# Two-bay station to program and test pedal sensors

**Who and why**
- A start-up makes electronic accelerator pedals. Each pedal's Hall sensor must be programmed and tested before it ships.
- Its first line is about to open, so the first stations must be working soon and easy to alter on site.

**What it must do**
- An enclosed station on wheels with two bays. One operator loads one bay while the other works.
- Press each pedal through 25°, against a spring that reaches 30 N at 190 mm from the pivot, and compare its output with an independent angle reference.
- Read codes, show results and print labels.

**The pedal**
- Base 129 × 50 mm, with the pivot 35 mm above it.
- Underneath, two holes 6.1 mm wide and 8 mm deep, 90.6 mm apart.
- Tread 46 mm wide. Six-pole connector that opens upward.
- Variants share pivot and connector positions. The operator changes over without tools.

**Limits**
- At most 1,750 mm wide, 1,100 mm deep and 2,600 mm high, over everything fixed to it.
- At most 320 kg, so that two people can roll it.
- Standing work: pedals are laid in 850 to 1,050 mm above the floor, within 500 mm of the station's foremost point.
- 200 N of pedals in trays beside the operator. Controls take a 250 N push, the screen 60 N.
- 230 V single phase, 10 A, 1.2 kW. Compressed air at 0.5 MPa. Clean indoor hall.
- Safeguards to ISO 13855 and ISO 13857, electrics to EN 60204-1.

**Volume, price and maker**
- Twelve a year.
- A mid-priced machine. Uptime counts for more than the last saving.
- Built by a special-machine builder with two fitters. There is no budget for dedicated moulds or press tools.

## Design

## What the pedal asks for

At full travel the spring asks 30 N × 0.190 m = 5.7 N·m about the pivot. The same push tips the pedal over one edge of its base with 4.9 N·m. A clamp 55 mm from that edge must therefore give 4.9 / 0.055 = 89 N.

The harder conflict is between reach and safety. The operator wants the pedal close, while the safeguard wants moving tooling far behind it.

## Four choices that set the layout

| Question | Taken | Rejected | Why it loses |
|---|---|---|---|
| Two bays | side by side | turntable, fixtures back to back | two 555 mm beds need 1,110 mm; the depth limit is 1,100 |
| Guarding the opening | light curtain | hand-closed door | two extra hand movements for every pedal |
| Pressing | crank on the pedal's pivot line | straight slide | an 82 mm stroke, 4.5 mm of sliding on the tread, and an angle that must be calculated |
| Frame | slotted aluminium profile | welded 40 × 40 × 3 steel tube | 36.5 m weigh about 120 kg instead of 66, and every fitting needs its own hole |

The screen goes above the openings, because 550 mm more beside them would break the width limit. A closed base holds electrics and air.

## A hand against a moving crank

A broken beam takes 15 ms in the curtain, 12 in the relay, 20 for the brake to close and 11 to stop the crank. At 2,000 mm/s, those 58 ms let a hand come 116 mm. The roller screw's head is 143 mm behind the beams, or 141 with the carriage on its front buffer. The cylinders need 66 ms, or 132 mm, and the probe block is 149 mm back.

The beams cover 133 to 593 mm of the 667 mm opening. Clear fixed guards, 145 mm high below and 86 mm above, lap the field by 12 mm. The 15 mm slot between guard and beams calls for 120 mm of distance; there are at least 126.

The pedal's far edge is then 451 mm from the front of the button boxes, within the 500 allowed.

## Pressing about the pedal's own pivot

A crank turns on the pivot's line, so its roller stays at one place on the tread. A 200 W servo on a 10:1 gear gives 0.64 × 10 × 0.9 = 5.8 N·m continuously, against 5.7 at the very end of travel. With the crank's own motion the need there is an estimated 6.4 N·m, above the continuous rating, but the end is brief and the peak is 17 N·m. The drive is capped at 8 N·m, below the coupling's 10 and the gear's 15. The brake holds 1.27 × 10 = 12.7 N·m.

Two 6001 bearings stand 24 mm apart, with the roller's load 87 mm ahead of the front one. That one carries 30 × (87 + 24) / 24 = 139 N, which is little for its size. Ground spacers preload the pair.

The reference encoder sits on the spindle, so play and wind-up in gear and coupling stay out of its reading.

The roller would block loading, so the whole head withdraws 80 mm on two rails. This leaves 23 mm between the screw's head and the pedal's rear. A 100 W servo on a 5 mm lead gives 2π × 0.32 × 0.9 / 0.005 = 360 N, capped at 140. Pressing pitches the carriage with 25 N × 160 mm = 4 N·m. It also rolls it with about 7.3 N·m, which the rails, 96 mm apart, take as 7.3 / 0.096 = 76 N each.

## Locating, clamping, contacting

A flared nest leads the pedal onto one round pin and one diamond pin. Nest and pins sit on a change plate held by two thumb screws. Both of the plate's own pins are in the rear wall, so it goes on one way only.

Two 20 mm bores at 0.22 MPa clamp with 628 mm² × 0.22 = 138 N, against the 89 needed. A separate slide lowers six spring probes. It gives 86 N, and the probes ask 6 × 2 = 12 N. Check valves in the cylinder ports trap the air when the valves drop out, so a stopped pedal stays clamped.

## Pieces for twelve a year

Apart from the two interface boards, everything is cut, bent or machined from stock, with no dedicated tools.

| Pieces | Material | Process and what it asks |
|---|---|---|
| Posts, rails | 6063-T6 profile | sawn, drilled, cores tapped; square ends |
| Deck, 12.7 mm | 6061-T6 | laser, drilled, tapped, anodised; thick enough for two diameters of M6 thread |
| Beds, carriage, housings, crank | 6061-T6 | milled, anodised; dowels set positions |
| Panels 1.21 mm, doors 1.52 mm | steel DC01 | laser, bent, powder coated; reliefs at bends |
| Floor, backplate | galvanised DX51D | laser, bent |
| Panes, 5 mm | PC | milled; rounded inner corners |
| Fixed guards, 6 mm | PET | laser, bent hot; 6.5 mm holes for M5 leave room to grow |
| Nest, clamp pad; roller | acetal | milled; turned |
| Probe block | phenolic laminate | milled |
| Spindle, spacers, roller stud | stainless 303 | turned; bearing seat and spacer faces ground |
| Locating pins | stainless 420 | turned, hardened, ground |

Servos, gears, rails, ball screws, cylinders, curtains, drives, PLC and computer are bought.

## Cables that move, cables that stay live

Five cables follow the carriage in one loop. Its fixed clip stands halfway along the stroke, so the loop rolls equally both ways. At the contact slide only one sheathed 5 mm cable flexes; the six probe leads ride with the table. The unswitched mains cord crosses the base in its own orange conduit, up to an enclosed isolator.

## Building and servicing it

1. Posts, lower rails, castors, floor and the bench-wired backplate.
2. Side panels slide down the slots, and the top rails close them in.
3. The deck comes down with the upper posts already screwed on.
4. Each fixture is built on a surface plate and bolted in as a unit. The spacer over the ball nut is ground to the measured gap.
5. Panes, header, roof, guards, curtains, cables and doors.

The backplate's wiring is reached through the locked rear doors, computer and valves through the front ones, the fixtures by unscrewing the chamber's back panels.

## Check against the brief

| Target | Verdict |
|---|---|
| 25° at 30 N | met: an estimated 6.4 N·m at the very end, against the drive's cap of 8; heating to be tested |
| Independent angle reference | fitted; accuracy to be tested, see below |
| One bay loads while the other works | met for loading: own curtain, relay and drives, and a divider between; fetching a label halts the right bay, see below |
| Codes, results, labels | all fitted; one reader looks out of the left bay and serves both, so its reading distance is to be tested |
| Pedal fit, tool-free change | met: 130 × 51 mm pocket for the 129 × 50 base, 5.95 mm pins 7 mm up in the 6.1 × 8 holes; two thumb screws |
| Size | met: 1,551 × 972 × 2,301 mm with shelf, gland, button boxes and stack light, within 1,750 × 1,100 × 2,600 |
| 320 kg | estimated at 240; to be weighed |
| Loading height, reach | met: 943 mm, within 850 to 1,050; 451 mm, within 500 |
| 200 N beside the operator | the arms hold: at the shelf's edge and all on one arm, 200 × 340 / 20 = 3.4 kN in one M8 screw, whose proof load in class 8.8 is 21; the side rail's twist is to be tested |
| 250 N on controls | the bracket holds: at the stop button's front edge, 250 × 57.5 / 122 mm³ = 118 MPa, under DC01's yield of 140; the front rail's twist is to be tested |
| 60 N on screen | the stay holds at the middle of the lower edge: with the screen's own 28 N, (60 × 335 + 28 × 100) / 183 mm³ = 125 MPa of the same 140; a push on a corner also twists the stay, which must be worked out; the top rail's twist is to be tested |
| 230 V, 10 A, 1.2 kW | rated loads sum to 1,015 W; losses to be measured |
| 0.5 MPa air | met: 86 N for contact against 12, 138 N for clamping against 89 |
| ISO 13855, ISO 13857 | distances met on catalogue times; stopping to be measured |
| EN 60204-1 | not shown: earth continuity, insulation and voltage withstand to be tested, touch protection behind the unlocked front doors to be checked |
| Twelve a year, two fitters, no dedicated tools | no such tools needed; hours per station to be worked out |
| Mid price | not costed; parts and hours to be priced before release |
| Working soon, easy to alter, uptime | the slots take new fittings without drilling; delivery times, spares and repair times aren't worked out yet |

**Weak spots still open**
- Between crank and encoder, the 12 and 10 mm spindle twists about 0.2° at 5.7 N·m. The twist is elastic and follows the load, so it must be calibrated out.
- The label printer stands behind the right curtain. Labels are taken while that bay is being loaded; reaching in earlier halts it. The printer must move outside the curtains, unless the buyer, not yet asked, agrees to the wait.
- The screen's centre is about 1,740 mm up, above most eyes. It tips forward 6°; whether that suits the operators is a question for the buyer.
- New spindle bearings need a newly ground inner spacer. A set ground in advance must join the spares.

design.py (build123d, millimetres) builds the pieces and their assembly, and ends with product, the parts list, where each made piece names the folder of its shop programs. Its other words: bodies: what moves as one, the first standing still; joins: how the copies of a body hold; joints: a tree, each at 0 in the pose drawn; stops: copies that meet at the end of a range; couples: gears, screws, belts and cables; followers: pushed along until they touch; cables: drawn only; order: each copy with the way it comes from, and how far; show: about six seconds of the product at work; carries: the load of its use; yearly: how many are made in a year; spec: the ratings, loads, sizes and flows of such a product; drives: what moves each axis; tools: tool points with their payload. Part 1 of 6:

FILE: design.py
"""Two-bay station that programs and tests the Hall sensors of accelerator pedals."""

import math
from collections import defaultdict
from dataclasses import dataclass, replace
from functools import cache
from itertools import pairwise

from build123d import *


# x runs across the front from the centre post, y rearward from the front face, z up from the floor.
RIGHT, BACK, UP = Vector(1, 0, 0), Vector(0, 1, 0), Vector(0, 0, 1)
LEFT, FRONT, DOWN = -RIGHT, -BACK, -UP
SIDES = (-1, 1)

# ISO metric screws, by thread
PITCH = {3: 0.5, 4: 0.7, 5: 0.8, 6: 1, 8: 1.25}
TAP_DRILL = {3: 2.5, 4: 3.3, 5: 4.2, 6: 5, 8: 6.8}
CLEARANCE = {3: 3.4, 4: 4.5, 5: 5.5, 6: 6.6, 8: 9}
COUNTERBORE = {4: 8, 5: 10, 6: 11, 8: 14}
CAP_HEAD = {3: 5.5, 4: 7, 5: 8.5, 6: 10, 8: 13}
BUTTON_HEAD = {3: 5.7, 4: 7.6, 5: 9.5, 6: 10.5, 8: 14}
SUNK_HEAD = 2.24  # times the thread
HEX_KEY = {3: 2.5, 4: 3, 5: 4, 6: 5, 8: 6}
NUT = {4: (7, 3.2), 5: (8, 4.7)}  # across flats, height
CLINCH = {3: (4.2, 6.3, 1.5), 4: (5.4, 7.9, 2), 5: (6.4, 8.7, 2)}  # self-clinching nuts: hole, body, height
DOWEL, DOWEL_GRIP = 6, 0.02  # the hole that keeps an m6 dowel is reamed so much under size, the one that slips over it so much over
DOWEL_SEAT, DOWEL_SLIP = DOWEL - DOWEL_GRIP, DOWEL + DOWEL_GRIP
DOWEL_FLOAT = 1  # a slot lets the second of two dowels lie so much nearer or farther
DOWEL_DEEP = 11  # of the blind holes and slots that slip over a dowel
LEAD_IN = {"reamed": 0.3, "bored": 0.5}  # at each open end. These holes are H7: a bearing slides in with 0 to 0.03 of play
SPIGOT_PLAY = 0.03


@dataclass(frozen=True)
class Holes:
    """Like holes, with their mouths at points, that run along way."""

    kind: str  # drilled, reamed, bored (size is the diameter); clear, counterbored, countersunk, tapped, clinch (size is the thread)
    size: float
    points: list
    way: Vector
    depth: float
    blind: bool = False
    sink: float = 0  # how far the head's seat lies under the mouth

    @property
    def diameter(self):
        if self.kind == "clinch":
            return CLINCH[self.size][0]
        return CLEARANCE[self.size] if self.kind in ("clear", "counterbored", "countersunk") else self.size

    @property
    def cone(self):
        """Diameter of a countersink or lead-in at the mouth."""
        return self.size + 2 * LEAD_IN[self.kind] if self.kind in LEAD_IN else SUNK_HEAD * self.size + 2 * self.sink

    @property
    def pilot(self):
        """How deep the drill goes in a blind hole."""
        return self.depth + {"tapped": 3 * PITCH.get(self.size, 0), "reamed": 1.5}.get(self.kind, 0)

    @property
    def far_ends(self):
        return [Vector(p) + self.way * self.depth for p in self.points]

    def seats(self, at):
        """Where the heads of its screws bear, in a piece placed by at."""
        return [at * place(Vector(p) + self.way * self.sink, -self.way) for p in self.points]

    def exits(self, at, beyond=0):
        return [at * place(Vector(p) + self.way * (self.depth + beyond), self.way) for p in self.points]


# Stock thicknesses
SKIN, MEDIUM, STOUT, HEAVY = 1.21, 1.52, 1.9, 3.04  # steel sheet
SHELF_T, PLATE_T, DECK_T = 4.76, 7.94, 12.7
PANE_T, GUARD_T = 5, 6
BEND_R = {SKIN: 1.2, MEDIUM: 1.6, STOUT: 2, HEAVY: 3.2, GUARD_T: 6}
RELIEF = 1.5

# Frame profile 40 x 40, slot 8
PROFILE, PROFILE_R = 40, 3
HALF = PROFILE / 2
SLOT, SLOT_ROOM, SLOT_FLOOR, SLOT_DEEP, LIP = 8.2, 20, 11.6, 12.2, 4.5
VOID, VOID_PITCH = 7, 30  # corner voids
KEYHOLE = 7  # lets the key through to a hidden joint screw
CORE_TAP, SHORT_TAP = 20, 15

# Cabinet
WIDTH, DEPTH, LEDGE = 1200, 880, 150
CASTOR_H, BASE_H, UPPER_H, OPENING_H, DRAWER_BAND = 102, 735, 1070, 667, 50
INSIDE = WIDTH / 2 - PROFILE  # from the middle to the posts' inner faces
POST_X, REAR_Y, UPPER_Y = INSIDE + HALF, DEPTH - HALF, LEDGE + HALF
BASE_Z = CASTOR_H + PLATE_T
BASE_TOP = BASE_Z + BASE_H
LOW_Z, TOP_Z = BASE_Z + HALF, BASE_TOP - HALF
MID_Z = TOP_Z - PROFILE - DRAWER_BAND
DECK_Z = BASE_TOP + DECK_T
ROOF_Z = DECK_Z + UPPER_H
SILL_Z, HEADER_Z, CROWN_Z = DECK_Z + HALF, DECK_Z + OPENING_H + HALF, ROOF_Z - HALF
CROSS_Y = (295, 585)  # cross rails under floor and deck
STILE_Y = CROSS_Y[1]
LONG_L, SIDE_L, UPPER_SIDE_L = 2 * INSIDE, DEPTH - 2 * PROFILE, DEPTH - LEDGE - 2 * PROFILE
STILE_L, PANE_H, HEADER_H = BASE_H - 2 * PROFILE, OPENING_H - PROFILE, UPPER_H - OPENING_H - 2 * PROFILE
BAY_W = INSIDE - HALF
SHELF_ARM, SHELF_Y, SHELF_D = 300, 60, 430
SHELF_ARM_Y = (SHELF_Y + HALF, SHELF_Y + SHELF_D - HALF)
SENSOR_POSTS, SENSOR_POST_L = [(-430, 250), (-65, 250)], 350
STAND_LEGS, STAND_L = [(x, y) for x in (440, 535) for y in (520, 680)], 220
STAND_X, STAND_Y = (330, 557), (495, 705)
BAYS = {"left": -215, "right": 315}  # x of each pedal's pivot

# Panels sit in the slots: ears reach the slot's floor, flanges fill its mouth
EAR, EAR_W, PANEL_RIM, PANEL_FLANGE = 11.8, 15, 4.2, 7.8
PANEL_FACE = HALF - PANEL_FLANGE / 2  # behind the frame's face
PANE_LAP, PANE_NOTCH, GASKET_W = 10, 2, 8
FILLER_W = 301
HATCH_LAP, HATCH_PITCH = (10, 30), 230  # the chamber's back panels lie over posts and rails, and unscrew for service

# Doors
DOOR_T, DOOR_GAP, DOOR_DEEP, DOOR_SWING = MEDIUM, 3, 15, 120
DOOR_W = INSIDE - 1.5 * DOOR_GAP
FRONT_DOOR_H, REAR_DOOR_H = MID_Z - LOW_Z - PROFILE - 2 * DOOR_GAP, STILE_L - 2 * DOOR_GAP
FRONT_DOOR_Z, REAR_DOOR_Z = (LOW_Z + MID_Z) / 2, (LOW_Z + TOP_Z) / 2
HINGE_PITCH, HINGE_H, HINGE_LEAF, HINGE_T, HINGE_ROW = 400, 50, 30, 6, 28
HINGE_HOLE = HALF + DOOR_GAP / 2  # from the pin, so that it meets the post's slot
PULL_W, PULL_H, PULL_IN, PULL_UP = 24, 88, 60, 10
RECESS_W, RECESS_H, RECESS_D, RECESS_DROP, RECESS_LAP = 295, 288, 105, 24, 16
LOCK_D, LOCK_FLAT, LOCK_L, LOCK_CAM, LOCK_IN, LOCK_DOWN = 19, 16, 18, 45, 45, 34
CATCH_X = (40, 110)  # of the front and the rear doors
AIR_Y, AIR_Z = 62, 6  # the air unit's bore, behind the door's face and above the recess's middle

# Drawer
DRAWER_W, DRAWER_D, DRAWER_H, DRAWER_TRAVEL = 470, 300, 36, 210
DRAWER_Z = MID_Z + HALF + 4
DRAWER_FRONT, HANDLE_PITCH = (DRAWER_W, 55), 132
SLIDE_H, SLIDE_L, SLIDE_DEEP, SLIDE_T, SLIDE_BALL, SLIDE_INNER = 27, 300, 10, 1, 3.5, 19.8
SLIDE_FIXED, SLIDE_MOVING = (37, 261), (35, 265)  # screw holes, back from the front end
SLIDE_Y, SLIDE_Z = 8.5, DRAWER_Z + DRAWER_H / 2
HANGER_X, HANGER_L, HANGER_H, HANGER_LAP = DRAWER_W / 2 + SLIDE_DEEP, 311, 46, 30

# Outer fittings
CASTOR_PLATE, CASTOR_IN, CASTOR_HOLES, CASTOR_TOP = 130, 66, 70, 4
MONITOR, MONITOR_TILT, VESA = (550, 326), 6, 100
MOUNT_W, MOUNT_WALL, MOUNT_WEB, MOUNT_LEG, MOUNT_Z = 130, 60, 42, 130, 88
SPEAKER, SPEAKER_AT = (50, 122, 38), (532, 98)  # from the middle of the header panel
MONITOR_LEADS = (120, -60)
TOWER_X, TOWER_D, TOWER_TIER, TOWER_BODY, TOWER_FOOT = 520, 50, 55, (150, 207), 54
TOWER_LEAD = (TOWER_X, 235)  # its hole in the roof
CURTAIN_L, CURTAIN_W, CURTAIN_D, CURTAIN_CAP, CURTAIN_TAB, CURTAIN_Z = 510, 30, 28, 8, 3, DECK_Z + 108
FIELD_H = 460
FIELD_Z = CURTAIN_Z - DECK_Z + (CURTAIN_L - FIELD_H) / 2  # the lowest beam, above the deck
BOX, BOX_X, BOX_DROP, BOX_OFF = (112, 74, 54), 470, 10, 7
LEDGE_COVER, LEDGE_COVER_PITCH = (220, 34), 135
FANS, FAN, FAN_HOLES, FAN_GUARD = [(-42, 75), (-42, 190)], 92, 82.5, 110  # from the middle of their panel
FAN_FLANGE, FILTER_MAT = 4, (76, 5)
SIDE_EARTH, HATCH_EARTH, ROOF_EARTH = (0, -240), (0, -230), (500, 270)  # weld studs, on a panel from its middle
HEADER_EARTH = {"front": (-260, 60), "rear": (460, 40), "left": (-260, 60), "right": (-100, 60)}
GLAND_AT, BULKHEAD_AT, ISOLATOR_AT = (-60, -10), (30, -290), (0, 150)

# Clear fixed guards stand close behind the curtain bars, and shut each opening below and above the beams (ISO 13857)
GUARD_W, GUARD_FOOT, GUARD_LAP, GUARD_PITCH = BAY_W - 4, 36, 12, 120
GUARD_Y = UPPER_Y + CURTAIN_D / 2 + 1
GUARD_HOLE, GUARD_HOLE_IN = 6.5, GUARD_Y + GUARD_T - UPPER_Y  # the holes leave the plastic room to grow
SILL_GUARD_H, TOP_GUARD_H = FIELD_Z + GUARD_LAP, OPENING_H - FIELD_Z - FIELD_H + GUARD_LAP
GUARD_X = [s * (HALF + BAY_W / 2) for s in SIDES]

# The unswitched cord crosses the base in a conduit of its own, clipped along the floor's rear edge (EN 60204-1)
CORD_D, CONDUIT_D, CONDUIT_BORE, CONDUIT_R, CONDUIT_GRIP = 9, 16, 13, 30, 15
CONDUIT_Y, CONDUIT_DROP_X, CONDUIT_CLIP_X = 822, -510, (-460, -230, 0, 230, 460)
GLAND_THREAD, GLAND_THREAD_L, FITTING_FLATS, ADAPTOR_L, CONDUIT_GLAND_L = 20, 9, 26, 32, 42  # M20 x 1.5
ISOLATOR_BOX, ISOLATOR_DROP, ISOLATOR_OUTLET_L = (68, 100, 56), 16, 8
ISOLATOR_ENTRY = (-16, -ISOLATOR_DROP - ISOLATOR_BOX[1] / 2, 36)
ISOLATOR_OUTLETS = {"switched": (0, -18), "earth": (-22, -18)}

# Electrical backplate
BACKPLATE_H, BACKPLATE_Z, BACKPLATE_LAP, BACKPLATE_Y = 570, 480, 35, STILE_Y + HALF
ROW_Z, DUCT_Z = {"control": 695, "drives": 485, "mains": 265}, {"upper": 610, "lower": 360}
DIN_L, DIN_W, DIN_H = 1080, 35, 7.5
DUCT_L, DUCT_W, DUCT_H, DUCT_PITCH, DUCT_SLOT = 1040, 40, 60, 20, 10
DRIVE, DRIVE_X = (45, 150, 140), {"stimulus": -165, "approach": -115}  # from the bay's pivot, as are the next
PROGRAMMER, PROGRAMMER_X = (70, 110, 30), -25
BOARD, BOARD_HOLES, BOARD_T, BOARD_X, STANDOFF = (110, 80), (100, 70), 1.6, 95, 10
BOARD_SOCKETS = {"probes": (24, 30), "programmer": (45, -14), "supply": (-45, 14), "card": (-24, -30)}
MANIFOLD_Z, MANIFOLD_T, VALVE_PITCH, VALVE_H, STACK_T, OUTLET_PITCH, OUTLET_L = 590, 18, 22, 27, 20, 20, 17
PC, PC_X, FLOOR_LAP = (330, 300, 170), 330, 15

# Fixture: x from the pedal's pivot, y as in the cabinet, z above the deck
AXIS_Z, PEDAL_Y, PEDAL_W = 120, 345, 50
CLAMP_STROKE, CONTACT_STROKE, APPROACH_STROKE, OVERRUN = 40, 40, 80, 2
CLAMP_RESERVE = 10  # the pad meets the pedal so far before the pistons reach their end
CRANK_R, CRANK_ANGLE, CRANK_LIFT, CRANK_PRESS = 190, 121, 15, 25
GEAR_RATIO, SCREW_LEAD = 10, 5
BED_T, BED_Y, BED_W, BED_STEP = 12, (280, 835), 200, 400
RISER_X, RISER_T, RISER_H, RISER_Y = (-170, 90), 15, 54, (292.5, 368.5)
WINDOW, WINDOW_X = (28, 40, 7), (-11, 62)
CHANGE_T, NEST_T, NEST_POCKET, NEST_X, NEST_W = 12, 18, 11, (-66, 84), 62
NEST_LEAD, NEST_FLARE = 3, 30  # the pocket's mouth flares so far, at this angle from upright
CHANGE_Z = BED_T + RISER_H
NEST_Z = CHANGE_Z + CHANGE_T
PEDAL_X, PEDAL_TOP, PEDAL_R = (-55, 74), 35, 7
PIN_L, PIN_SHANK, PIN_NOSE, PIN_TIP, RISER_PIN_DEEP = 24, 10, 2.5, 3, 19  # 4.5 mm of full diameter enter the pedal, 2.5 the change plate
DIAMOND, DIAMOND_L = (4.4, 7.6), 8  # diagonals of the rhombus that leaves two lands of 1 mm (DIN 6321 C), and its length
UPRIGHT_X, UPRIGHT_Y, UPRIGHT_T, UPRIGHT_H, UPRIGHT_R = (-31, 85), 378, 15, 323, 25
GUSSET_X, GUSSET_T, GUSSET = 79, 12, (50, 75)
CLAMP, CLAMP_PLATE, CLAMP_RODS, PAD = (62, 25, 108), 10, 28, (50, 44, 15)
CLAMP_Z = AXIS_Z + PEDAL_TOP + PAD[2] + CLAMP_PLATE + CLAMP_STROKE + 1  # the cylinder's lower end
CONTACT_X, CONTACT, TABLE_T, TABLE_END = 56, (40, 24, 95), 10, 8
STOP_NUT, STOP_SETTING = (13, 5), 3  # two nuts on the slide's tail rod set the probes' depth, so far either way
PROBE_Y, PROBE_PITCH, PROBES, PROBE_D, PROBE_TIP = 328, 4.5, 6, 2.4, AXIS_Z + 17
PROBE_TRAVEL, PROBE_PRESSED = 6.4, 4
PROBE_BLOCK, PROBE_NOSE, FLOAT_L = (40, 52, 9.9), (28, 8, 13), 10
TABLE_Z = AXIS_Z + 46  # underside of the contact table
CONTACT_Z = TABLE_Z + TABLE_END + CONTACT_STROKE + 1
TABLE_Y, HEAD_SOCKET_Z = UPRIGHT_Y - CONTACT[1] - TABLE_T, TABLE_Z + 20  # the table's face carries a bracket with the probes' M8 socket
BRACKET_H, BRACKET_WING, BRACKET_LEG = 18, 24, (14, 36)
BRACKET_PITCH, BRACKET_SCREW_Z = 26, 11  # its screws stand above the probes' leads
HEAD_THREAD, HEAD_THREAD_L, HEAD_FLANGE, HEAD_NUT = 10, 8, (13, 4), (12, 2.5)  # M10 x 0.75 in the bracket
PLUG_THREAD, PLUG_THREAD_L, PLUG_ARM, CLIP_SPACER, PROBE_CABLE_D = 8, 6, 24, 15, 5
RAIL_X, RAIL_L, RAIL_W, RAIL_WAIST, RAIL_H, RAIL_PITCH = 48, 160, 15, 11, 15, 60
BLOCK_Y, BLOCK_L, BLOCK_STEEL, BLOCK_W, BLOCK_H, BLOCK_GAP, BLOCK_HOLES = 505, 61.4, 39.4, 34, 28, 4.3, 26
RAIL_Y = BLOCK_Y + APPROACH_STROKE / 2
LAND_H, CARRIAGE_LIP = 2, 3  # shoulders: on the bed for both rails, under the carriage for the right-hand block
CARRIAGE_Y, CARRIAGE, CHANNEL = 424, (140, 150, 25), (52, 15)
CARRIAGE_Z = BED_T + BLOCK_H
CARRIAGE_TOP = CARRIAGE_Z + CARRIAGE[2]
SCREW_Z, SCREW_D, BUFFER_H, BUFFER_Z = 35, 12, 4, 60
SUPPORT_W, SUPPORT_H, SUPPORT_FOOT, FLOATING_T, FIXED_T = 62, 54, (106, 14), 14, 16
FLOATING_Y = CARRIAGE_Y - OVERRUN - BUFFER_H - FLOATING_T
FIXED_Y = CARRIAGE_Y + CARRIAGE[1] + APPROACH_STROKE + OVERRUN + BUFFER_H
NUT_BLOCK_Y, NUT_BLOCK, BALL_NUT, BALL_NUT_PCD = 534, (CHANNEL[0] - 1, 20, 37.5), 24, 32  # the nut block is free in the channel: the ball screw places it
NUT_SPACER = 2.5  # ground to the gap as measured, 2.25 to 2.75
SUPPORT_PILOT, SUPPORT_PCD, SUPPORT_FLANGE = 34, 42, 10
MOTOR_PLATE_Y, MOUNT_T = 728, 12
SMALL_SERVO = dict(flange=40, spigot=30, circle=46, screw=4, shaft=8, reach=25, length=95)  # 100 W, with brake
LARGE_SERVO = dict(flange=60, spigot=50, circle=70, screw=5, shaft=14, reach=30, length=126)  # 200 W, with brake
SERVO_FLANGE_T, GEAR_L, GEAR_REACH = 6, 78, 32
CRANK_Y, CRANK_T, CRANK_HUB, CRANK_ROOT, CRANK_TIP, CRANK_PCD, CRANK_DOWEL = 400, 12, 40, 22, 14, 26, 4
STOP_R, STOP_SLOT, STOP_D, STOP_PIN, STOP_DEEP = 32, 8.8, 8, 40, 16
HOUSING_Y, HOUSING = 428, (84, 36, 100)
BEARING_BORE, BEARING_D, BEARING_W = 12, 28, 8  # 6001
SPACER_L, NIP, PRELOAD = 16, 0.3, 0.1  # the outer rings stand proud by NIP for the cover to clamp; the inner spacer is short by PRELOAD
BEARING_Y, BEARING_STACK = HOUSING_Y - NIP, 2 * BEARING_W + SPACER_L
COVER, COVER_T, COVER_HOLES = 52, 5, 38
SPINDLE_FLANGE, SPINDLE_FLANGE_T, SPINDLE_PILOT, SPINDLE_COLLAR, SPINDLE_END, SPINDLE_L = 36, 7, 6, 16, 10, 110
COLLAR_L, SPINDLE_THREAD, SPINDLE_NUT, SEAT_RELIEF = 6, 12, (22, 8), (11.4, 2)
ENCODER_Y, ENCODER_D, ENCODER_L, ENCODER_EARS = 478, 50, 20, 33
COUPLING_Y, GEAR_PLATE_Y, GEAR_PLATE_H = 506, 550, 88
COUPLING_D, COUPLING_L, COUPLING_HUB, FOLD_D, FOLD_W = 40, 44, 13, (30, 38), 2  # the 10 N m size of bellows coupling
ROLLER_D, ROLLER_AXLE, STUD_D, STUD_SPIGOT = 24, 10, 16, 12
STUD_L = CRANK_Y - PEDAL_Y - PEDAL_W / 2
PROXIMITY, LIMIT_X, LIMIT_Y = (18, 36, 18), -RAIL_X - BLOCK_W / 2 - 1.5, (480, 610)
SWITCH_PLATE_T, SWITCH_SETTING = 8, 3  # each limit switch can be set so far either way
CLIPS = {  # the ring's bore, its reach from the screw, the thread
    "Probe cable clip": (PROBE_CABLE_D - 0.2, 10.5, 4), "Cable clip": (8.4, 13.5, 4), "Loom clip": (16, 18, 4), "Frame clip": (22, 32, 5),
    "Loop clip": (13.4, 18, 4),  # grips the five cables at each end of the carriage's loop
}
CLIP_W, CLIP_T, CLIP_WALL = 10, 2.4, 1.3
CLIP_UP = {name: reach for name, (_, reach, _) in CLIPS.items()}
CLIP_OUT = {name: bore / 2 + CLIP_WALL for name, (bore, _, _) in CLIPS.items()}
PROBE_CLIP_Z, REED_LEADS_Z, HEAD_LEADS_Z, LOOM_Z = 170, 142, AXIS_Z + 1.5, 155
LOOM_AT = (-152, GEAR_PLATE_Y + (MOUNT_T + APPROACH_STROKE) / 2)  # where the carriage's cables are clipped to the deck
AIR_HOLE, SERVO_HOLE, BIG_BUSH, SMALL_BUSH = (139, 420), (-140, 780), 60, 25
CURTAIN_HOLES = [(s * x, UPPER_Y) for s in SIDES for x in (HALF + CURTAIN_TAB + CURTAIN_W / 2, INSIDE - CURTAIN_TAB - CURTAIN_W / 2)]
CORNER_HOLE = (515, 795)


def square(pitch):
    return [(a * pitch / 2, b * pitch / 2) for a in SIDES for b in SIDES]


def polar(radius, angle):
    return radius * math.cos(math.radians(angle)), radius * math.sin(math.radians(angle))


def bolt_circle(diameter, angles=(45, 135, 225, 315)):
    return [polar(diameter / 2, a) for a in angles]


def place(origin, z, x=None):
    return Plane(origin=origin, x_dir=x, z_dir=z).location


# Features that the pieces share


def block(xs, ys, zs, mode=Mode.ADD):
    """A box between limits; one number stands for a width about the middle."""
    limits = [sorted(v) if isinstance(v, tuple) else (-v / 2, v / 2) for v in (xs, ys, zs)]
    with Locations(tuple(low for low, _ in limits)):
        return Box(*(high - low for low, high in limits), align=Align.MIN, mode=mode)


def rod(diameter, start, way, length, mode=Mode.ADD):
    starts = start if isinstance(start, list) else [start]
    with Locations(*[place(p, way) for p in starts]):
        Cylinder(diameter / 2, length, align=(Align.CENTER, Align.CENTER, Align.MIN), mode=mode)


def hexagon(flats, start, way, length, mode=Mode.ADD):
    with BuildSketch(Plane(origin=start, z_dir=way)) as section:
        RegularPolygon(flats / 2, 6, major_radius=False)
    extrude(section.sketch, amount=length, mode=mode)


def slab(width, height, radius, zs, centre=(0, 0), mode=Mode.ADD):
    """A rounded rectangle, extruded along z."""
    with BuildSketch(Plane.XY.offset(zs[0])) as outline:
        with Locations(centre):
            RectangleRounded(width, height, radius)
    extrude(outline.sketch, amount=zs[1] - zs[0], mode=mode)


def countersink(mouth, throat, points, way):
    with Locations(*[place(p, way) for p in points]):
        Cone(mouth / 2, throat / 2, (mouth - throat) / 2, align=(Align.CENTER, Align.CENTER, Align.MIN), mode=Mode.SUBTRACT)


def drill(*tables):
    for holes in tables:
        rod(holes.diameter, holes.points, holes.way, holes.depth, Mode.SUBTRACT)
        if holes.blind and holes.pilot > holes.depth:
            rod(TAP_DRILL[holes.size] if holes.kind == "tapped" else holes.size - 0.15, holes.points, holes.way, holes.pilot, Mode.SUBTRACT)
        if holes.kind == "counterbored":
            rod(COUNTERBORE[holes.size], holes.points, holes.way, holes.sink, Mode.SUBTRACT)
        if holes.kind == "countersunk":
            countersink(holes.cone, holes.diameter, holes.points, holes.way)
        if holes.kind in LEAD_IN:
            countersink(holes.cone, holes.size, holes.points, holes.way)
            if not holes.blind:
                countersink(holes.cone, holes.size, holes.far_ends, -holes.way)


def dowel_slot(width, centre, t, angle=0):
    """From z = 0 up to t; it points at the other dowel."""
    with BuildSketch() as slot:
        with Locations(centre):
            SlotCenterToCenter(2 * DOWEL_FLOAT, width, rotation=angle)
    extrude(slot.sketch, amount=t, mode=Mode.SUBTRACT)


def turned(*corners):
    """A body of revolution about z through corners (diameter, z)."""
    with BuildSketch(Plane.XZ) as section:
        Polygon(*[(d / 2, z) for d, z in corners], align=None)
    revolve(section.sketch, Axis.Z)


def spigot(bore, length):
    """Stands down from z = 0, and enters a bore of this size."""
    d, lead = bore - SPIGOT_PLAY, LEAD_IN["bored"]
    turned((0, -length), (d - 2 * lead, -length), (d, lead - length), (d, 0), (0, 0))


def fold(t, origin, along, inward, width, *legs):
    """Bent sheet: its outer face starts at origin and runs along; each leg is (bend toward inward, straight length)."""
    r, at, heading, edges = BEND_R[t], Vector(), 0, []
    across = lambda angle: Vector(polar(1, angle + 90))
    edges.append(Edge.make_line(at, at + across(0) * t))
    for bend, length in legs:
        if bend:
            centre = at + across(heading) * (r + t if bend > 0 else -r)
            for side in (0, t):
                radius = r + t - side if bend > 0 else -r - side
                edges.append(Edge.make_three_point_arc(*[centre - across(heading + bend * k / 2) * radius for k in range(3)]))
            heading += bend
            at = centre - across(heading) * (r + t if bend > 0 else -r)
        end = at + Vector(polar(length, heading))
        edges += [Edge.make_line(at + across(heading) * side, end + across(heading) * side) for side in (0, t)]
        at = end
    edges.append(Edge.make_line(at, at + across(heading) * t))
    plane = Plane(origin=origin, x_dir=along, z_dir=along.cross(inward))
    extrude(plane * Face(Wire(edges)), amount=width / 2, both=True)


def setback(t):
    return BEND_R[t] + t


def tray(width, height, deep, t, lapped=()):
    """A pan on the XY plane whose four walls rise along z; those named in lapped end in an outward flange."""
    flat = (width - 2 * setback(t), height - 2 * setback(t))
    with BuildSketch() as floor:
        Rectangle(*flat)
        with GridLocations(*flat, 2, 2):
            Rectangle(2 * RELIEF, 2 * RELIEF, mode=Mode.SUBTRACT)
    extrude(floor.sketch, amount=t)
    for way, reach, length in ((RIGHT, *flat), (LEFT, *flat), (BACK, *flat[::-1]), (FRONT, *flat[::-1])):
        legs = [(90, deep - 2 * setback(t)), (-90, RECESS_LAP)] if way in lapped else [(90, deep - setback(t))]
        fold(t, way * reach / 2, way, UP, length - 2 * RELIEF, *legs)


def slot_panel(width, height, ways=(RIGHT, LEFT, BACK, FRONT)):
    """A panel for an opening of the frame; its outer face lies on z = 0."""
    root = PANEL_RIM - setback(SKIN)
    edges = [(way, *((width, height) if way.X else (height, width))) for way in ways]
    block(width + 2 * EAR, height + 2 * EAR, (0, SKIN))
    for way, reach, length in edges:
        with Locations(place(way * reach / 2, UP, way)):
            span = length - 2 * EAR_W
            block((root, 2 * EAR), span, (0, SKIN), Mode.SUBTRACT)
            for s in SIDES:
                block((root - RELIEF, 2 * EAR), (s * span / 2, s * (span / 2 + RELIEF)), (0, SKIN), Mode.SUBTRACT)
        fold(SKIN, way * (reach / 2 + root), way, UP, span, (90, PANEL_FLANGE - setback(SKIN)))


def pierced(kind, size, points, t, way=UP, sink=0):
    """Holes through a sheet that lies between z = 0 and t."""
    return Holes(kind, size, [(x, y, 0 if way.Z > 0 else t) for x, y in points], way, t, sink=sink)


# ---------------------------------------------------------------- Frame: sawn profile, along z from 0


@cache
def profile_section():
    room = HALF - SLOT_DEEP + (SLOT_ROOM - SLOT_FLOOR) / 2
    with BuildSketch() as section:
        RectangleRounded(PROFILE, PROFILE, PROFILE_R)
        half = [(HALF, SLOT / 2), (HALF - LIP, SLOT / 2), (HALF - LIP, SLOT_ROOM / 2), (room, SLOT_ROOM / 2), (HALF - SLOT_DEEP, SLOT_FLOOR / 2)]
        with PolarLocations(0, 4):
            Polygon(*half, *[(x, -y) for x, y in reversed(half)], align=None, mode=Mode.SUBTRACT)
        with GridLocations(VOID_PITCH, VOID_PITCH, 2, 2):
            RectangleRounded(VOID, VOID, 1.5, mode=Mode.SUBTRACT)
        Circle(TAP_DRILL[8] / 2, mode=Mode.SUBTRACT)
    return section.sketch


def core_taps(length, foot=CORE_TAP, head=CORE_TAP):
    return [Holes("tapped", 8, [(0, 0, z)], way, depth, blind=True) for z, way, depth in ((0, UP, foot), (length, DOWN, head)) if depth]


def keyholes(way, *heights):
    return Holes("drilled", KEYHOLE, [UP * z - way * HALF for z in heights], way, PROFILE)


def bolt_holes(way, *heights):
    """For M8 cap screws whose heads bear on the slot's floor."""
    return Holes("counterbored", 8, [UP * z - way * HALF for z in heights], way, PROFILE, sink=SLOT_DEEP)


def member(length, holes):
    with BuildPart() as bar:
        extrude(profile_section(), amount=length)
        drill(*holes)
    return bar.part


RAIL_LEVELS = (HALF, BASE_H - HALF)
UPPER_LEVELS = (HALF, OPENING_H + HALF, UPPER_H - HALF)
STILE_BOLT = bolt_holes(LEFT, STILE_Y - PROFILE)
CENTRE_BOLT = bolt_holes(LEFT, INSIDE)
SHELF_BOLTS = bolt_holes(BACK, *[y - PROFILE for y in SHELF_ARM_Y])
FRONT_POST_HOLES = [*core_taps(BASE_H, SHORT_TAP, 0), keyholes(RIGHT, *RAIL_LEVELS, MID_Z - BASE_Z), keyholes(BACK, *RAIL_LEVELS)]
REAR_POST_HOLES = [*core_taps(BASE_H, SHORT_TAP, 0), keyholes(RIGHT, *RAIL_LEVELS), keyholes(BACK, *RAIL_LEVELS)]
LONG_RAIL_HOLES = core_taps(LONG_L)
HEADER_RAIL_HOLES = [*core_taps(LONG_L), keyholes(BACK, INSIDE), CENTRE_BOLT]
SIDE_RAIL_HOLES = [*core_taps(SIDE_L), keyholes(BACK, *[y - PROFILE for y in CROSS_Y]), STILE_BOLT]
SHELF_SIDE_RAIL_HOLES = [*SIDE_RAIL_HOLES, SHELF_BOLTS]
STILE_HOLES = core_taps(STILE_L)
UPPER_POST_HOLES = [*core_taps(UPPER_H, SHORT_TAP, 0), keyholes(RIGHT, *UPPER_LEVELS), keyholes(BACK, *UPPER_LEVELS)]
CENTRE_POST_HOLES = [*core_taps(OPENING_H, SHORT_TAP), keyholes(BACK, HALF)]
BACK_POST_HOLES = core_taps(PANE_H)
UPPER_SIDE_RAIL_HOLES = core_taps(UPPER_SIDE_L)
SHELF_ARM_HOLES = core_taps(SHELF_ARM)
SHELF_RAIL_HOLES = [keyholes(RIGHT, HALF, SHELF_D - HALF)]
SENSOR_POST_HOLES = core_taps(SENSOR_POST_L, head=0)
STAND_LEG_HOLES = core_taps(STAND_L)


def make_front_post():
    return member(BASE_H, FRONT_POST_HOLES)


def make_rear_post():
    return member(BASE_H, REAR_POST_HOLES)


def make_long_rail():
    return member(LONG_L, LONG_RAIL_HOLES)


def make_header_rail():
    return member(LONG_L, HEADER_RAIL_HOLES)


def make_side_rail():
    return member(SIDE_L, SIDE_RAIL_HOLES)


def make_shelf_side_rail():
    return member(SIDE_L, SHELF_SIDE_RAIL_HOLES)


def make_stile():
    return member(STILE_L, STILE_HOLES)


def make_upper_post():
    return member(UPPER_H, UPPER_POST_HOLES)


def make_centre_post():
    return member(OPENING_H, CENTRE_POST_HOLES)


def make_back_post():
    return member(PANE_H, BACK_POST_HOLES)


def make_upper_side_rail():
    return member(UPPER_SIDE_L, UPPER_SIDE_RAIL_HOLES)


def make_shelf_arm():
    return member(SHELF_ARM, SHELF_ARM_HOLES)


def make_shelf_rail():
    return member(SHELF_D, SHELF_RAIL_HOLES)


def make_sensor_post():
    return member(SENSOR_POST_L, SENSOR_POST_HOLES)


def make_stand_leg():
    return member(STAND_L, STAND_LEG_HOLES)


# ---------------------------------------------------------------- Plates

UPPER_POSTS = [(s * POST_X, y) for s in SIDES for y in (UPPER_Y, REAR_Y)]
BED_SCREWS = [(s * 88, y) for s in SIDES for y in (456, 815)]
BED_DOWELS = [(88, 500), (88, 770)]
BIG_BUSHES = [CORNER_HOLE, *[(bay + x, y) for bay in BAYS.values() for x, y in (AIR_HOLE, SERVO_HOLE)]]
DECK_SIDE_SCREWS = pierced("countersunk", 6, [(s * POST_X, y) for s in SIDES for y in (110, 720)], DECK_T, DOWN, sink=1.5)
DECK_CROSS_SCREWS = pierced("countersunk", 6, [(s * x, y) for s in SIDES for x, y in ((80, CROSS_Y[0]), (200, REAR_Y))], DECK_T, DOWN, sink=1.5)
DECK_POST_SCREWS = pierced("countersunk", 8, [*UPPER_POSTS, (0, UPPER_Y), *SENSOR_POSTS, *STAND_LEGS], DECK_T)
DECK_EARTH = pierced("tapped", 5, [(-40, 720)], DECK_T)
DECK_CLIPS = pierced("tapped", 4, [(bay + LOOM_AT[0] - CLIP_UP["Loop clip"], LOOM_AT[1]) for bay in BAYS.values()], DECK_T, DOWN)
GUARD_SCREWS = pierced("drilled", GUARD_HOLE, [((k - 1.5) * GUARD_PITCH, GUARD_HOLE_IN) for k in range(4)], GUARD_T, DOWN)
DECK_HOLES = [
    DECK_SIDE_SCREWS, DECK_CROSS_SCREWS, DECK_POST_SCREWS, DECK_EARTH, DECK_CLIPS,
    pierced("tapped", 6, [(bay + x, y) for bay in BAYS.values() for x, y in BED_SCREWS], DECK_T, DOWN),
    pierced("tapped", 5, [(middle + x, GUARD_Y + y) for middle in GUARD_X for x, y, _ in GUARD_SCREWS.points], DECK_T, DOWN),
    pierced("reamed", DOWEL_SEAT, [(bay + x, y) for bay in BAYS.values() for x, y in BED_DOWELS], DECK_T, DOWN),
]


def make_deck():
    with BuildPart() as deck:
        slab(WIDTH, DEPTH - PROFILE, PROFILE_R, (0, DECK_T), (0, (DEPTH + PROFILE) / 2))
        drill(pierced("drilled", BIG_BUSH, BIG_BUSHES, DECK_T), pierced("drilled", SMALL_BUSH, CURTAIN_HOLES, DECK_T))  # cable ways
        drill(*DECK_HOLES)
    return deck.part


CASTOR_POST_SCREW = pierced("countersunk", 8, [(HALF, HALF)], PLATE_T)
CASTOR_RAIL_SCREWS = [pierced("countersunk", 6, [point], PLATE_T) for point in ((CASTOR_PLATE - 14, HALF), (HALF, CASTOR_PLATE - 14))]
CASTOR_PLATE_HOLES = [CASTOR_POST_SCREW, *CASTOR_RAIL_SCREWS, pierced("tapped", 6, [(CASTOR_IN + x, CASTOR_IN + y) for x, y in square(CASTOR_HOLES)], PLATE_T)]


def make_castor_plate():
    with BuildPart() as plate:
        with BuildSketch() as outline:
            Rectangle(CASTOR_PLATE, CASTOR_PLATE, align=Align.MIN)
            chamfer(outline.vertices().sort_by_distance((0, 0))[-1], 30)
            fillet(outline.vertices(), PROFILE_R)
        extrude(amount=PLATE_T)
        drill(*CASTOR_PLATE_HOLES)
    return plate.part


SHELF_TOP_HOLES = [pierced("countersunk", 5, [(x, y) for x in (50, SHELF_ARM - 30) for y in (HALF, SHELF_D - HALF)], SHELF_T, DOWN)]


def make_shelf_top():
    with BuildPart() as top:
        width = SHELF_ARM + PROFILE - 1
        slab(width, SHELF_D, PROFILE_R, (0, SHELF_T), (1 + width / 2, SHELF_D / 2))
        drill(*SHELF_TOP_HOLES)
    return top.part


STAND_TOP_HOLES = [pierced("countersunk", 8, [(x - STAND_X[0], y - STAND_Y[0]) for x, y in STAND_LEGS], PLATE_T, DOWN)]


def make_stand_top():
    with BuildPart() as top:
        width, depth = STAND_X[1] - STAND_X[0], STAND_Y[1] - STAND_Y[0]
        slab(width, depth, 5, (0, PLATE_T), (width / 2, depth / 2))
        drill(*STAND_TOP_HOLES)
    return top.part


ROOF_SCREWS = pierced("clear", 5, [(x, y) for x in (-420, 0, 420) for y in (UPPER_Y, REAR_Y)], SKIN, DOWN)
TOWER_SCREWS = pierced("clear", 5, [(s * TOWER_FOOT / 2, 0) for s in SIDES], 4, DOWN)


def make_roof():
    with BuildPart() as roof:
        slab(WIDTH, DEPTH - LEDGE, PROFILE_R, (0, SKIN), (0, (DEPTH + LEDGE) / 2))
        drill(ROOF_SCREWS, pierced("clear", 5, [(TOWER_X + x, UPPER_Y) for x, _, _ in TOWER_SCREWS.points], SKIN), pierced("drilled", 12, [TOWER_LEAD], SKIN))
    return roof.part


LEDGE_COVER_SCREWS = pierced("clear", 5, [(s * LEDGE_COVER_PITCH / 2, 0) for s in SIDES], SKIN, DOWN)


def make_ledge_cover():  # on the middle of the front top rail
    with BuildPart() as cover:
        slab(*LEDGE_COVER, PROFILE_R, (0, SKIN))
        drill(LEDGE_COVER_SCREWS)
    return cover.part


def make_side_pane():
    with BuildPart() as pane:
        with BuildSketch():
            Rectangle(UPPER_SIDE_L + 2 * PANE_LAP, PANE_H + 2 * PANE_LAP)
            with GridLocations(UPPER_SIDE_L + 2 * PANE_LAP, PANE_H + 2 * PANE_LAP, 2, 2):  # the corners clear the rails that cross
                RectangleRounded(2 * (PANE_LAP + PANE_NOTCH), 2 * (PANE_LAP + PANE_NOTCH), 4, mode=Mode.SUBTRACT)
        extrude(amount=PANE_T)
    return pane.part


def make_divider_pane():
    return make_side_pane()


def guard(height):
    """Bent hot; its foot lies on z = 0, the outside of its wall on y = 0."""
    with BuildPart() as angle:
        fold(GUARD_T, (0, GUARD_FOOT, 0), FRONT, UP, GUARD_W, (0, GUARD_FOOT - setback(GUARD_T)), (90, height - setback(GUARD_T)))
        fillet(angle.edges().filter_by(Axis.Y).group_by(Axis.Z)[-1], PROFILE_R)
        drill(GUARD_SCREWS)
    return angle.part


def make_sill_guard():
    return guard(SILL_GUARD_H)


def make_top_guard():
    return guard(TOP_GUARD_H)


# ---------------------------------------------------------------- Panels in the slots: seen from outside, x runs to the left and y up

BASE_PANEL_W, VENT_PANEL_W = STILE_Y - HALF - PROFILE, DEPTH - PROFILE - STILE_Y - HALF
MOUNT_HOLES = [(s * 45, z) for s in SIDES for z in (15, MOUNT_WALL - 12)]
HEADER_MOUNT_SCREWS = pierced("clear", 5, [(x, MOUNT_Z + z) for x, z in MOUNT_HOLES], SKIN, DOWN)
SPEAKER_SCREWS = pierced("clear", 4, [(-SPEAKER_AT[0], SPEAKER_AT[1] + s * 40) for s in SIDES], SKIN, DOWN)
ISOLATOR_HOLES, BUTTON_LEAD_X = square(48), BOX_X - (INSIDE - FILLER_W / 2)
VENT_PANEL_SCREWS = pierced("clear", 4, [(ISOLATOR_AT[0] + x, ISOLATOR_AT[1] + y) for x, y in ISOLATOR_HOLES], SKIN)


def make_base_side_panel():
    with BuildPart() as panel:
        slot_panel(BASE_PANEL_W, STILE_L)
    return panel.part


def make_fan_panel():
    with BuildPart() as panel:
        slot_panel(VENT_PANEL_W, STILE_L)
        drill(pierced("drilled", FAN - 4, [(-x, y) for x, y in FANS], SKIN))
        drill(pierced("clear", 4, [(a - x, b + y) for x, y in FANS for a, b in square(FAN_HOLES)], SKIN))
        drill(pierced("drilled", 20.2, [(-GLAND_AT[0], GLAND_AT[1])], SKIN), pierced("drilled", 16.2, [(-BULKHEAD_AT[0], BULKHEAD_AT[1])], SKIN))
    return panel.part


def make_vent_panel():
    with BuildPart() as panel:
        slot_panel(VENT_PANEL_W, STILE_L)
        with BuildSketch():
            with Locations((0, -120)), GridLocations(85, 14, 2, 14):
                SlotOverall(70, 5)
        extrude(amount=SKIN, mode=Mode.SUBTRACT)
        drill(pierced("drilled", 12, [ISOLATOR_AT], SKIN), VENT_PANEL_SCREWS)
    return panel.part


def make_filler_panel():
    with BuildPart() as panel:
        slot_panel(FILLER_W, DRAWER_BAND, (BACK, FRONT))
        drill(pierced("drilled", 12, [(BUTTON_LEAD_X, 0)], SKIN))  # for the button box's cable
    return panel.part


def make_header_front_panel():
    with BuildPart() as panel:
        slot_panel(LONG_L, HEADER_H)
        drill(HEADER_MOUNT_SCREWS, SPEAKER_SCREWS)
        drill(pierced("drilled", 25, [(-MONITOR_LEADS[0], MONITOR_LEADS[1])], SKIN), pierced("drilled", 12, [(-SPEAKER_AT[0], SPEAKER_AT[1])], SKIN))
    return panel.part


def make_header_rear_panel():
    with BuildPart() as panel:
        slot_panel(LONG_L, HEADER_H)
    return panel.part


def make_header_side_panel():
    with BuildPart() as panel:
        slot_panel(UPPER_SIDE_L, HEADER_H)
    return panel.part


HATCH_SCREWS = pierced("clear", 5, [(k * HATCH_PITCH, s * OPENING_H / 2) for k in (-1, 0, 1) for s in SIDES], SKIN)


def make_chamber_back_panel():
    with BuildPart() as panel:
        slab(BAY_W + 2 * HATCH_LAP[0], PANE_H + 2 * HATCH_LAP[1], PROFILE_R, (0, SKIN))
        drill(HATCH_SCREWS)
    return panel.part


# ---------------------------------------------------------------- Doors: the face lies on z = 0, the hinges at +x for hand 1, at -x for hand -1


def door_hinge_screws(hand=1):
    x = hand * (DOOR_W / 2 + DOOR_GAP / 2 - HINGE_HOLE)
    return pierced("clear", 5, [(x, a * HINGE_PITCH / 2 + b * HINGE_ROW / 2) for a in SIDES for b in SIDES], DOOR_T)


def door(height, hand):
    tray(DOOR_W, height, DOOR_DEEP, DOOR_T)
    drill(door_hinge_screws(hand))


def front_door(hand):
    door(FRONT_DOOR_H, hand)
    slab(PULL_W, PULL_H, 2, (0, DOOR_T), (hand * (PULL_IN - DOOR_W / 2), PULL_UP), Mode.SUBTRACT)


def rear_door(hand):
    door(REAR_DOOR_H, hand)
    with BuildSketch() as keyway:  # the lock's flats keep it from turning
        with Locations((hand * (LOCK_IN - DOOR_W / 2), REAR_DOOR_H / 2 - LOCK_DOWN)):
            Circle(LOCK_D / 2 + 0.15)
            Rectangle(LOCK_FLAT + 0.3, 2 * LOCK_D, mode=Mode.INTERSECT)
    extrude(keyway.sketch, amount=DOOR_T, mode=Mode.SUBTRACT)


def make_left_door():
    with BuildPart() as leaf:
        front_door(1)
        slab(RECESS_W - 2 * SKIN, RECESS_H - 2 * SKIN, 2, (0, DOOR_T), (0, -RECESS_DROP), Mode.SUBTRACT)
    return leaf.part


def make_right_door():
    with BuildPart() as leaf:
        front_door(-1)
    return leaf.part


def make_rear_left_door():
    with BuildPart() as leaf:
        rear_door(-1)
    return leaf.part


def make_rear_right_door():
    with BuildPart() as leaf:
        rear_door(1)
    return leaf.part


AIR_UNIT_SCREWS = pierced("clear", 5, [(s * 32, AIR_Z) for s in SIDES], SKIN)


def make_air_recess():
    """Its back lies on z = 0; two flanges are spot-welded behind the left door."""
    with BuildPart() as recess:
        tray(RECESS_W, RECESS_H, RECESS_D, SKIN, lapped=(LEFT, RIGHT))
        drill(AIR_UNIT_SCREWS)
        for s in SIDES:  # hoses and the dump valve's cable
            rod(25, (s * RECESS_W / 2, AIR_Z, RECESS_D + SKIN - AIR_Y), LEFT * s, SKIN, Mode.SUBTRACT)
    return recess.part


# ---------------------------------------------------------------- Drawer, floor, backplate, brackets

HANDLE_SCREWS = Holes("clear", 6, [(s * HANDLE_PITCH / 2, SKIN - DRAWER_D / 2, DRAWER_H / 2) for s in SIDES], FRONT, SKIN)
DRAWER_SLIDE_SCREWS = [Holes("clear", 4, [(s * DRAWER_W / 2, SLIDE_Y + y - DRAWER_D / 2, DRAWER_H / 2) for y in SLIDE_MOVING], LEFT * s, SKIN) for s in SIDES]


def make_drawer_tray():
    with BuildPart() as pan:
        tray(DRAWER_W, DRAWER_D, DRAWER_H, SKIN)
        drill(HANDLE_SCREWS, *DRAWER_SLIDE_SCREWS)
    return pan.part


DRAWER_FRONT_SCREWS = pierced("clear", 6, [(s * HANDLE_PITCH / 2, 0) for s in SIDES], HEAVY)


def make_drawer_front():
    with BuildPart() as front:
        slab(*DRAWER_FRONT, 3, (0, HEAVY))
        drill(DRAWER_FRONT_SCREWS)
    return front.part


HANGER_MID = sum((HALF, CROSS_Y[0])) / 2
HANGER_SCREWS = Holes("clear", 5, [(HANGER_LAP - 10, y - HANGER_MID, -STOUT) for y in (HALF, CROSS_Y[0])], UP, STOUT)
DRAWER_HANGER_HOLES = [Holes("clinch", 4, [(STOUT, SLIDE_Y + y - HANGER_MID, SLIDE_Z - TOP_Z + HALF) for y in SLIDE_FIXED], LEFT, STOUT)]


def make_drawer_hanger():  # serves either side
    with BuildPart() as hanger:
        fold(STOUT, (0, 0, -HANGER_H), UP, RIGHT, HANGER_L, (0, HANGER_H - setback(STOUT)), (90, HANGER_LAP - setback(STOUT)))
        drill(HANGER_SCREWS, *DRAWER_HANGER_HOLES)
    return hanger.part


FLOOR_SCREWS = pierced("clear", 5, [(x, y - DEPTH / 2) for x, y in ((-400, CROSS_Y[0]), (-400, CROSS_Y[1]), (60, CROSS_Y[1]))], SKIN, DOWN)
PC_EARS = [(s * (PC[0] / 2 + 12), 0) for s in SIDES]
CONDUIT_RISE_X = WIDTH / 2 - PANEL_FACE - ISOLATOR_ENTRY[2]
FLOOR_REAR_CLIPS = pierced("clinch", 4, [(x, CONDUIT_Y - CLIP_UP["Loom clip"] - DEPTH / 2) for x in CONDUIT_CLIP_X], SKIN, DOWN)
FLOOR_SIDE_CLIP = pierced("clinch", 4, [(CONDUIT_RISE_X - CLIP_UP["Loom clip"], CONDUIT_Y - CONDUIT_R - CLIP_W - DEPTH / 2)], SKIN, DOWN)


def make_floor():
    with BuildPart() as floor:
        tray(LONG_L - 2, SIDE_L - 2, FLOOR_LAP, SKIN)
        drill(FLOOR_SCREWS, FLOOR_REAR_CLIPS, FLOOR_SIDE_CLIP, pierced("clear", 5, [(PC_X + x, CROSS_Y[0] - DEPTH / 2) for x, _ in PC_EARS], SKIN))
    return floor.part


def on_backplate(x, z):
    """The backplate's own coordinates of a point of the cabinet."""
    return x, z - BACKPLATE_Z


def ears(length):
    return [(0, s * (length / 2 + 6)) for s in SIDES]


DIN_SCREWS, DUCT_SCREWS = (-500, 0, 500), (-390, 10, 390)

MANIFOLD_EARS = [(s * 38, -26) for s in SIDES]
BOARD_CORNERS = [(a * BOARD_HOLES[0] / 2, b * BOARD_HOLES[1] / 2) for a in SIDES for b in SIDES]
BACKPLATE_SCREWS = [Holes("clear", 6, [(s * (INSIDE - STOUT), y, HALF) for y in (-230, 230)], RIGHT * s, STOUT) for s in SIDES]
BACKPLATE_HOLES = [
    pierced("clinch", 4, [
        *[on_backplate(x, ROW_Z[row]) for row in ("control", "mains") for x in DIN_SCREWS],
        *[on_backplate(x, z) for z in DUCT_Z.values() for x in DUCT_SCREWS],
        *[on_backplate(bay + x, ROW_Z["drives"] + z) for bay in BAYS.values() for x in DRIVE_X.values() for _, z in ears(DRIVE[1])],
        *[on_backplate(bay + PROGRAMMER_X, ROW_Z["drives"] + z) for bay in BAYS.values() for _, z in ears(PROGRAMMER[1])],
    ], STOUT),
    pierced("clinch", 3, [on_backplate(bay + BOARD_X + x, ROW_Z["drives"] + z) for bay in BAYS.values() for x, z in BOARD_CORNERS], STOUT),
]


def make_backplate():
    with BuildPart() as plate:
        tray(LONG_L, BACKPLATE_H, BACKPLATE_LAP, STOUT)
        drill(*BACKPLATE_SCREWS, *BACKPLATE_HOLES)
        drill(pierced("clear", 4, [on_backplate(bay + AIR_HOLE[0] + x, MANIFOLD_Z + z) for bay in BAYS.values() for x, z in MANIFOLD_EARS], STOUT))
    return plate.part


# The monitor bracket's wall leg lies against y = 0, above z = 0; its other leg carries the VESA 100 holes
MONITOR_FACING = Vector(0, *polar(1, 180 + MONITOR_TILT))
MONITOR_UP = Vector(0, *polar(1, 90 + MONITOR_TILT))
VESA_CENTRE = Vector(0, -setback(HEAVY) - MOUNT_WEB, -setback(HEAVY) - BEND_R[HEAVY]) + MONITOR_FACING * setback(HEAVY) - MONITOR_UP * (MOUNT_LEG / 2)
VESA_SCREWS = Holes("clear", 4, [VESA_CENTRE - MONITOR_FACING * HEAVY + RIGHT * x + MONITOR_UP * z for x, z in square(VESA)], MONITOR_FACING, HEAVY)
MONITOR_BRACKET_HOLES = [Holes("clinch", 5, [(x, 0, z) for x, z in MOUNT_HOLES], FRONT, HEAVY)]


def make_monitor_bracket():
    with BuildPart() as bracket:
        fold(HEAVY, (0, 0, MOUNT_WALL), DOWN, FRONT, MOUNT_W, (0, MOUNT_WALL), (90, MOUNT_WEB), (-90 - MONITOR_TILT, MOUNT_LEG))
        drill(VESA_SCREWS, *MONITOR_BRACKET_HOLES)
    return bracket.part


STAY_REACH = PROFILE - PANEL_FACE - SKIN  # from the top rail's inner face to the header panel
STAY_RAIL_SCREWS = Holes("clear", 5, [(s * 45, HEAVY, 0) for s in SIDES], FRONT, HEAVY)
STAY_PANEL_SCREWS = Holes("clear", 5, [(x, HEAVY - STAY_REACH, MOUNT_Z + z - HALF - HEADER_H / 2) for x, z in MOUNT_HOLES], FRONT, HEAVY)


def make_monitor_stay():  # hangs the monitor on the top rail, behind the thin panel; its origin lies on the rail's slot
    with BuildPart() as stay:
        fold(HEAVY, (0, 0, 14), DOWN, BACK, MOUNT_W, (0, 32), (-90, STAY_REACH - BEND_R[HEAVY] - setback(HEAVY)), (90, 66))
        drill(STAY_RAIL_SCREWS, STAY_PANEL_SCREWS)
    return stay.part


BOX_Y = -BOX_OFF - BOX[1] / 2
BOX_RAIL_SCREWS = Holes("clear", 5, [(s * 32, -HEAVY, 0) for s in SIDES], BACK, HEAVY)
BOX_SCREWS = Holes("clear", 4, [(s * 32, BOX_Y, -BOX_DROP - HEAVY - 2) for s in SIDES], UP, HEAVY)


def make_button_bracket():  # its origin lies on the rail's slot
    with BuildPart() as bracket:
        drop = BOX_DROP + 2 + HEAVY
        fold(HEAVY, (0, 0, 12), DOWN, FRONT, BOX[0] - 22, (0, 12 + drop - setback(HEAVY)), (90, BOX[1] - 12))
        drill(BOX_RAIL_SCREWS, BOX_SCREWS)
        rod(16, (0, BOX_Y, -drop), UP, HEAVY, Mode.SUBTRACT)
    return bracket.part


# ---------------------------------------------------------------- Fixture. Upright pieces have their origin on the lower edge of their front face


def from_below(size, xs, t, depth=16):
    return Holes("tapped", size, [(x, t / 2, 0) for x in xs], UP, depth, blind=True)


def dowel_holes(xs, t):
    return Holes("reamed", DOWEL_SLIP, [(x, t / 2, 0) for x in xs], UP, DOWEL_DEEP, blind=True)


def through(kind, size, points, t, height=0, way=BACK):
    """Holes along y through an upright piece, about a height."""
    return Holes(kind, size, [(x, 0 if way.Y > 0 else t, height + z) for x, z in points], way, t)


def upright_plate(xs, t, height, radius):
    with BuildSketch(Plane.XZ) as outline:
        with Locations((xs[0], 0)):
            Rectangle(xs[1] - xs[0], height, align=Align.MIN)
        fillet(outline.vertices().group_by(Axis.Y)[-1], radius)
    extrude(outline.sketch, amount=-t)


def about(width):
    return -width / 2, width / 2


RISER_SCREWS, UPRIGHT_SCREWS, SUPPORT_SCREWS = (-104, 24), (-22, 62), about(92)
RISER_DOWELS, UPRIGHT_DOWELS, SUPPORT_DOWELS = (-163, 83), (0, 40), about(56)
GUSSET_SCREWS, GUSSET_Y = (12, 36), UPRIGHT_Y + UPRIGHT_T
RAIL_SCREWS = [(k - 1) * RAIL_PITCH for k in range(3)]
SUPPORT_Y = (FLOATING_Y + FLOATING_T / 2, FIXED_Y + FIXED_T / 2, MOTOR_PLATE_Y + MOUNT_T / 2)
PROXIMITY_HOLES = [(0, 19), (0, 29)]  # behind its sensing face
SWITCH_SLOTS = [(21, 9), (21, 25)]  # beside the switch, toward the middle of the stroke


def bed_screws(points):
    return Holes("counterbored", 6, [(x, y, 0) for x, y in points], UP, BED_T, sink=6.5)


BED_RISER_SCREWS = bed_screws([(x, y) for y in RISER_Y for x in RISER_SCREWS])
BED_UPRIGHT_SCREWS = bed_screws([*[(x, UPRIGHT_Y + UPRIGHT_T / 2) for x in UPRIGHT_SCREWS], *[(GUSSET_X, GUSSET_Y + y) for y in GUSSET_SCREWS]])
BED_DECK_SCREWS = pierced("clear", 6, BED_SCREWS, BED_T, DOWN)
BED_PINS = [(x, y) for xs, ys in ((RISER_DOWELS, RISER_Y), (UPRIGHT_DOWELS, [UPRIGHT_Y + UPRIGHT_T / 2]), (SUPPORT_DOWELS, SUPPORT_Y)) for y in ys for x in xs]
BED_EARTH = (-80, 797)
BED_SWITCH_SCREWS = [(LIMIT_X - back, y - s * along) for s, y in zip(SIDES, LIMIT_Y) for along, back in SWITCH_SLOTS]
FIXTURE_BED_HOLES = [
    BED_RISER_SCREWS, BED_UPRIGHT_SCREWS, BED_DECK_SCREWS,
    pierced("reamed", DOWEL_SLIP, BED_DOWELS[:1], BED_T, DOWN), pierced("reamed", DOWEL_SEAT, BED_PINS, BED_T, DOWN),
    pierced("tapped", 6, [(x, y) for y in SUPPORT_Y for x in SUPPORT_SCREWS], BED_T, DOWN), pierced("tapped", 5, [BED_EARTH], BED_T, DOWN),
    pierced("tapped", 4, [(s * RAIL_X, RAIL_Y + y) for s in SIDES for y in RAIL_SCREWS] + BED_SWITCH_SCREWS, BED_T, DOWN),
]


def make_fixture_bed():
    with BuildPart() as bed:
        with BuildSketch() as outline:
            Polygon((RISER_X[0] - 5, BED_Y[0]), (BED_W / 2, BED_Y[0]), (BED_W / 2, BED_Y[1]), (-BED_W / 2, BED_Y[1]), (-BED_W / 2, BED_STEP), (RISER_X[0] - 5, BED_STEP), align=None)
            fillet(outline.vertices(), 10)
        extrude(amount=BED_T)
        slab(2 * RAIL_X - RAIL_W, RAIL_L, 3, (BED_T, BED_T + LAND_H), (0, RAIL_Y))
        drill(*FIXTURE_BED_HOLES)
        dowel_slot(DOWEL_SLIP, BED_DOWELS[1], BED_T, 90)
    return bed.part


SWITCH_PLATE_HOLES = [pierced("tapped", 3, PROXIMITY_HOLES, SWITCH_PLATE_T, DOWN)]


def make_switch_plate():  # the rear one is turned over
    with BuildPart() as plate:
        with BuildSketch():
            with Locations((11, 18)):
                RectangleRounded(40, 31, 3)
            with Locations(*SWITCH_SLOTS):
                SlotCenterToCenter(2 * SWITCH_SETTING, CLEARANCE[4], mode=Mode.SUBTRACT)
        extrude(amount=SWITCH_PLATE_T)
        drill(*SWITCH_PLATE_HOLES)
    return plate.part


CHANGE_PINS = [(30, RISER_Y[1]), (-150, RISER_Y[1])]  # both in the rear wall, so the plate goes on one way only
CHANGE_KNOBS = [(-110, RISER_Y[1]), (30, RISER_Y[0])]


def wall_holes(knob):
    return [from_below(6, RISER_SCREWS, RISER_T), dowel_holes(RISER_DOWELS[1:], RISER_T), Holes("tapped", 6, [(knob[0], RISER_T / 2, RISER_H)], DOWN, 12, blind=True)]


def wall_slot():
    """One dowel places the wall by its reamed hole; the other stands in this slot, and only keeps it from turning"""
    centre, lead = (RISER_DOWELS[0], RISER_T / 2), LEAD_IN["reamed"]
    dowel_slot(DOWEL_SLIP, centre, DOWEL_DEEP)
    with BuildSketch() as mouth, Locations(centre):
        SlotCenterToCenter(2 * DOWEL_FLOAT, DOWEL_SLIP + 2 * lead)
    extrude(mouth.sketch, amount=lead, taper=45, mode=Mode.SUBTRACT)


RISER_WALL_HOLES = [*wall_holes(CHANGE_KNOBS[0]), Holes("reamed", DOWEL, [(x, RISER_T / 2, RISER_H) for x, _ in CHANGE_PINS], DOWN, RISER_PIN_DEEP, blind=True)]
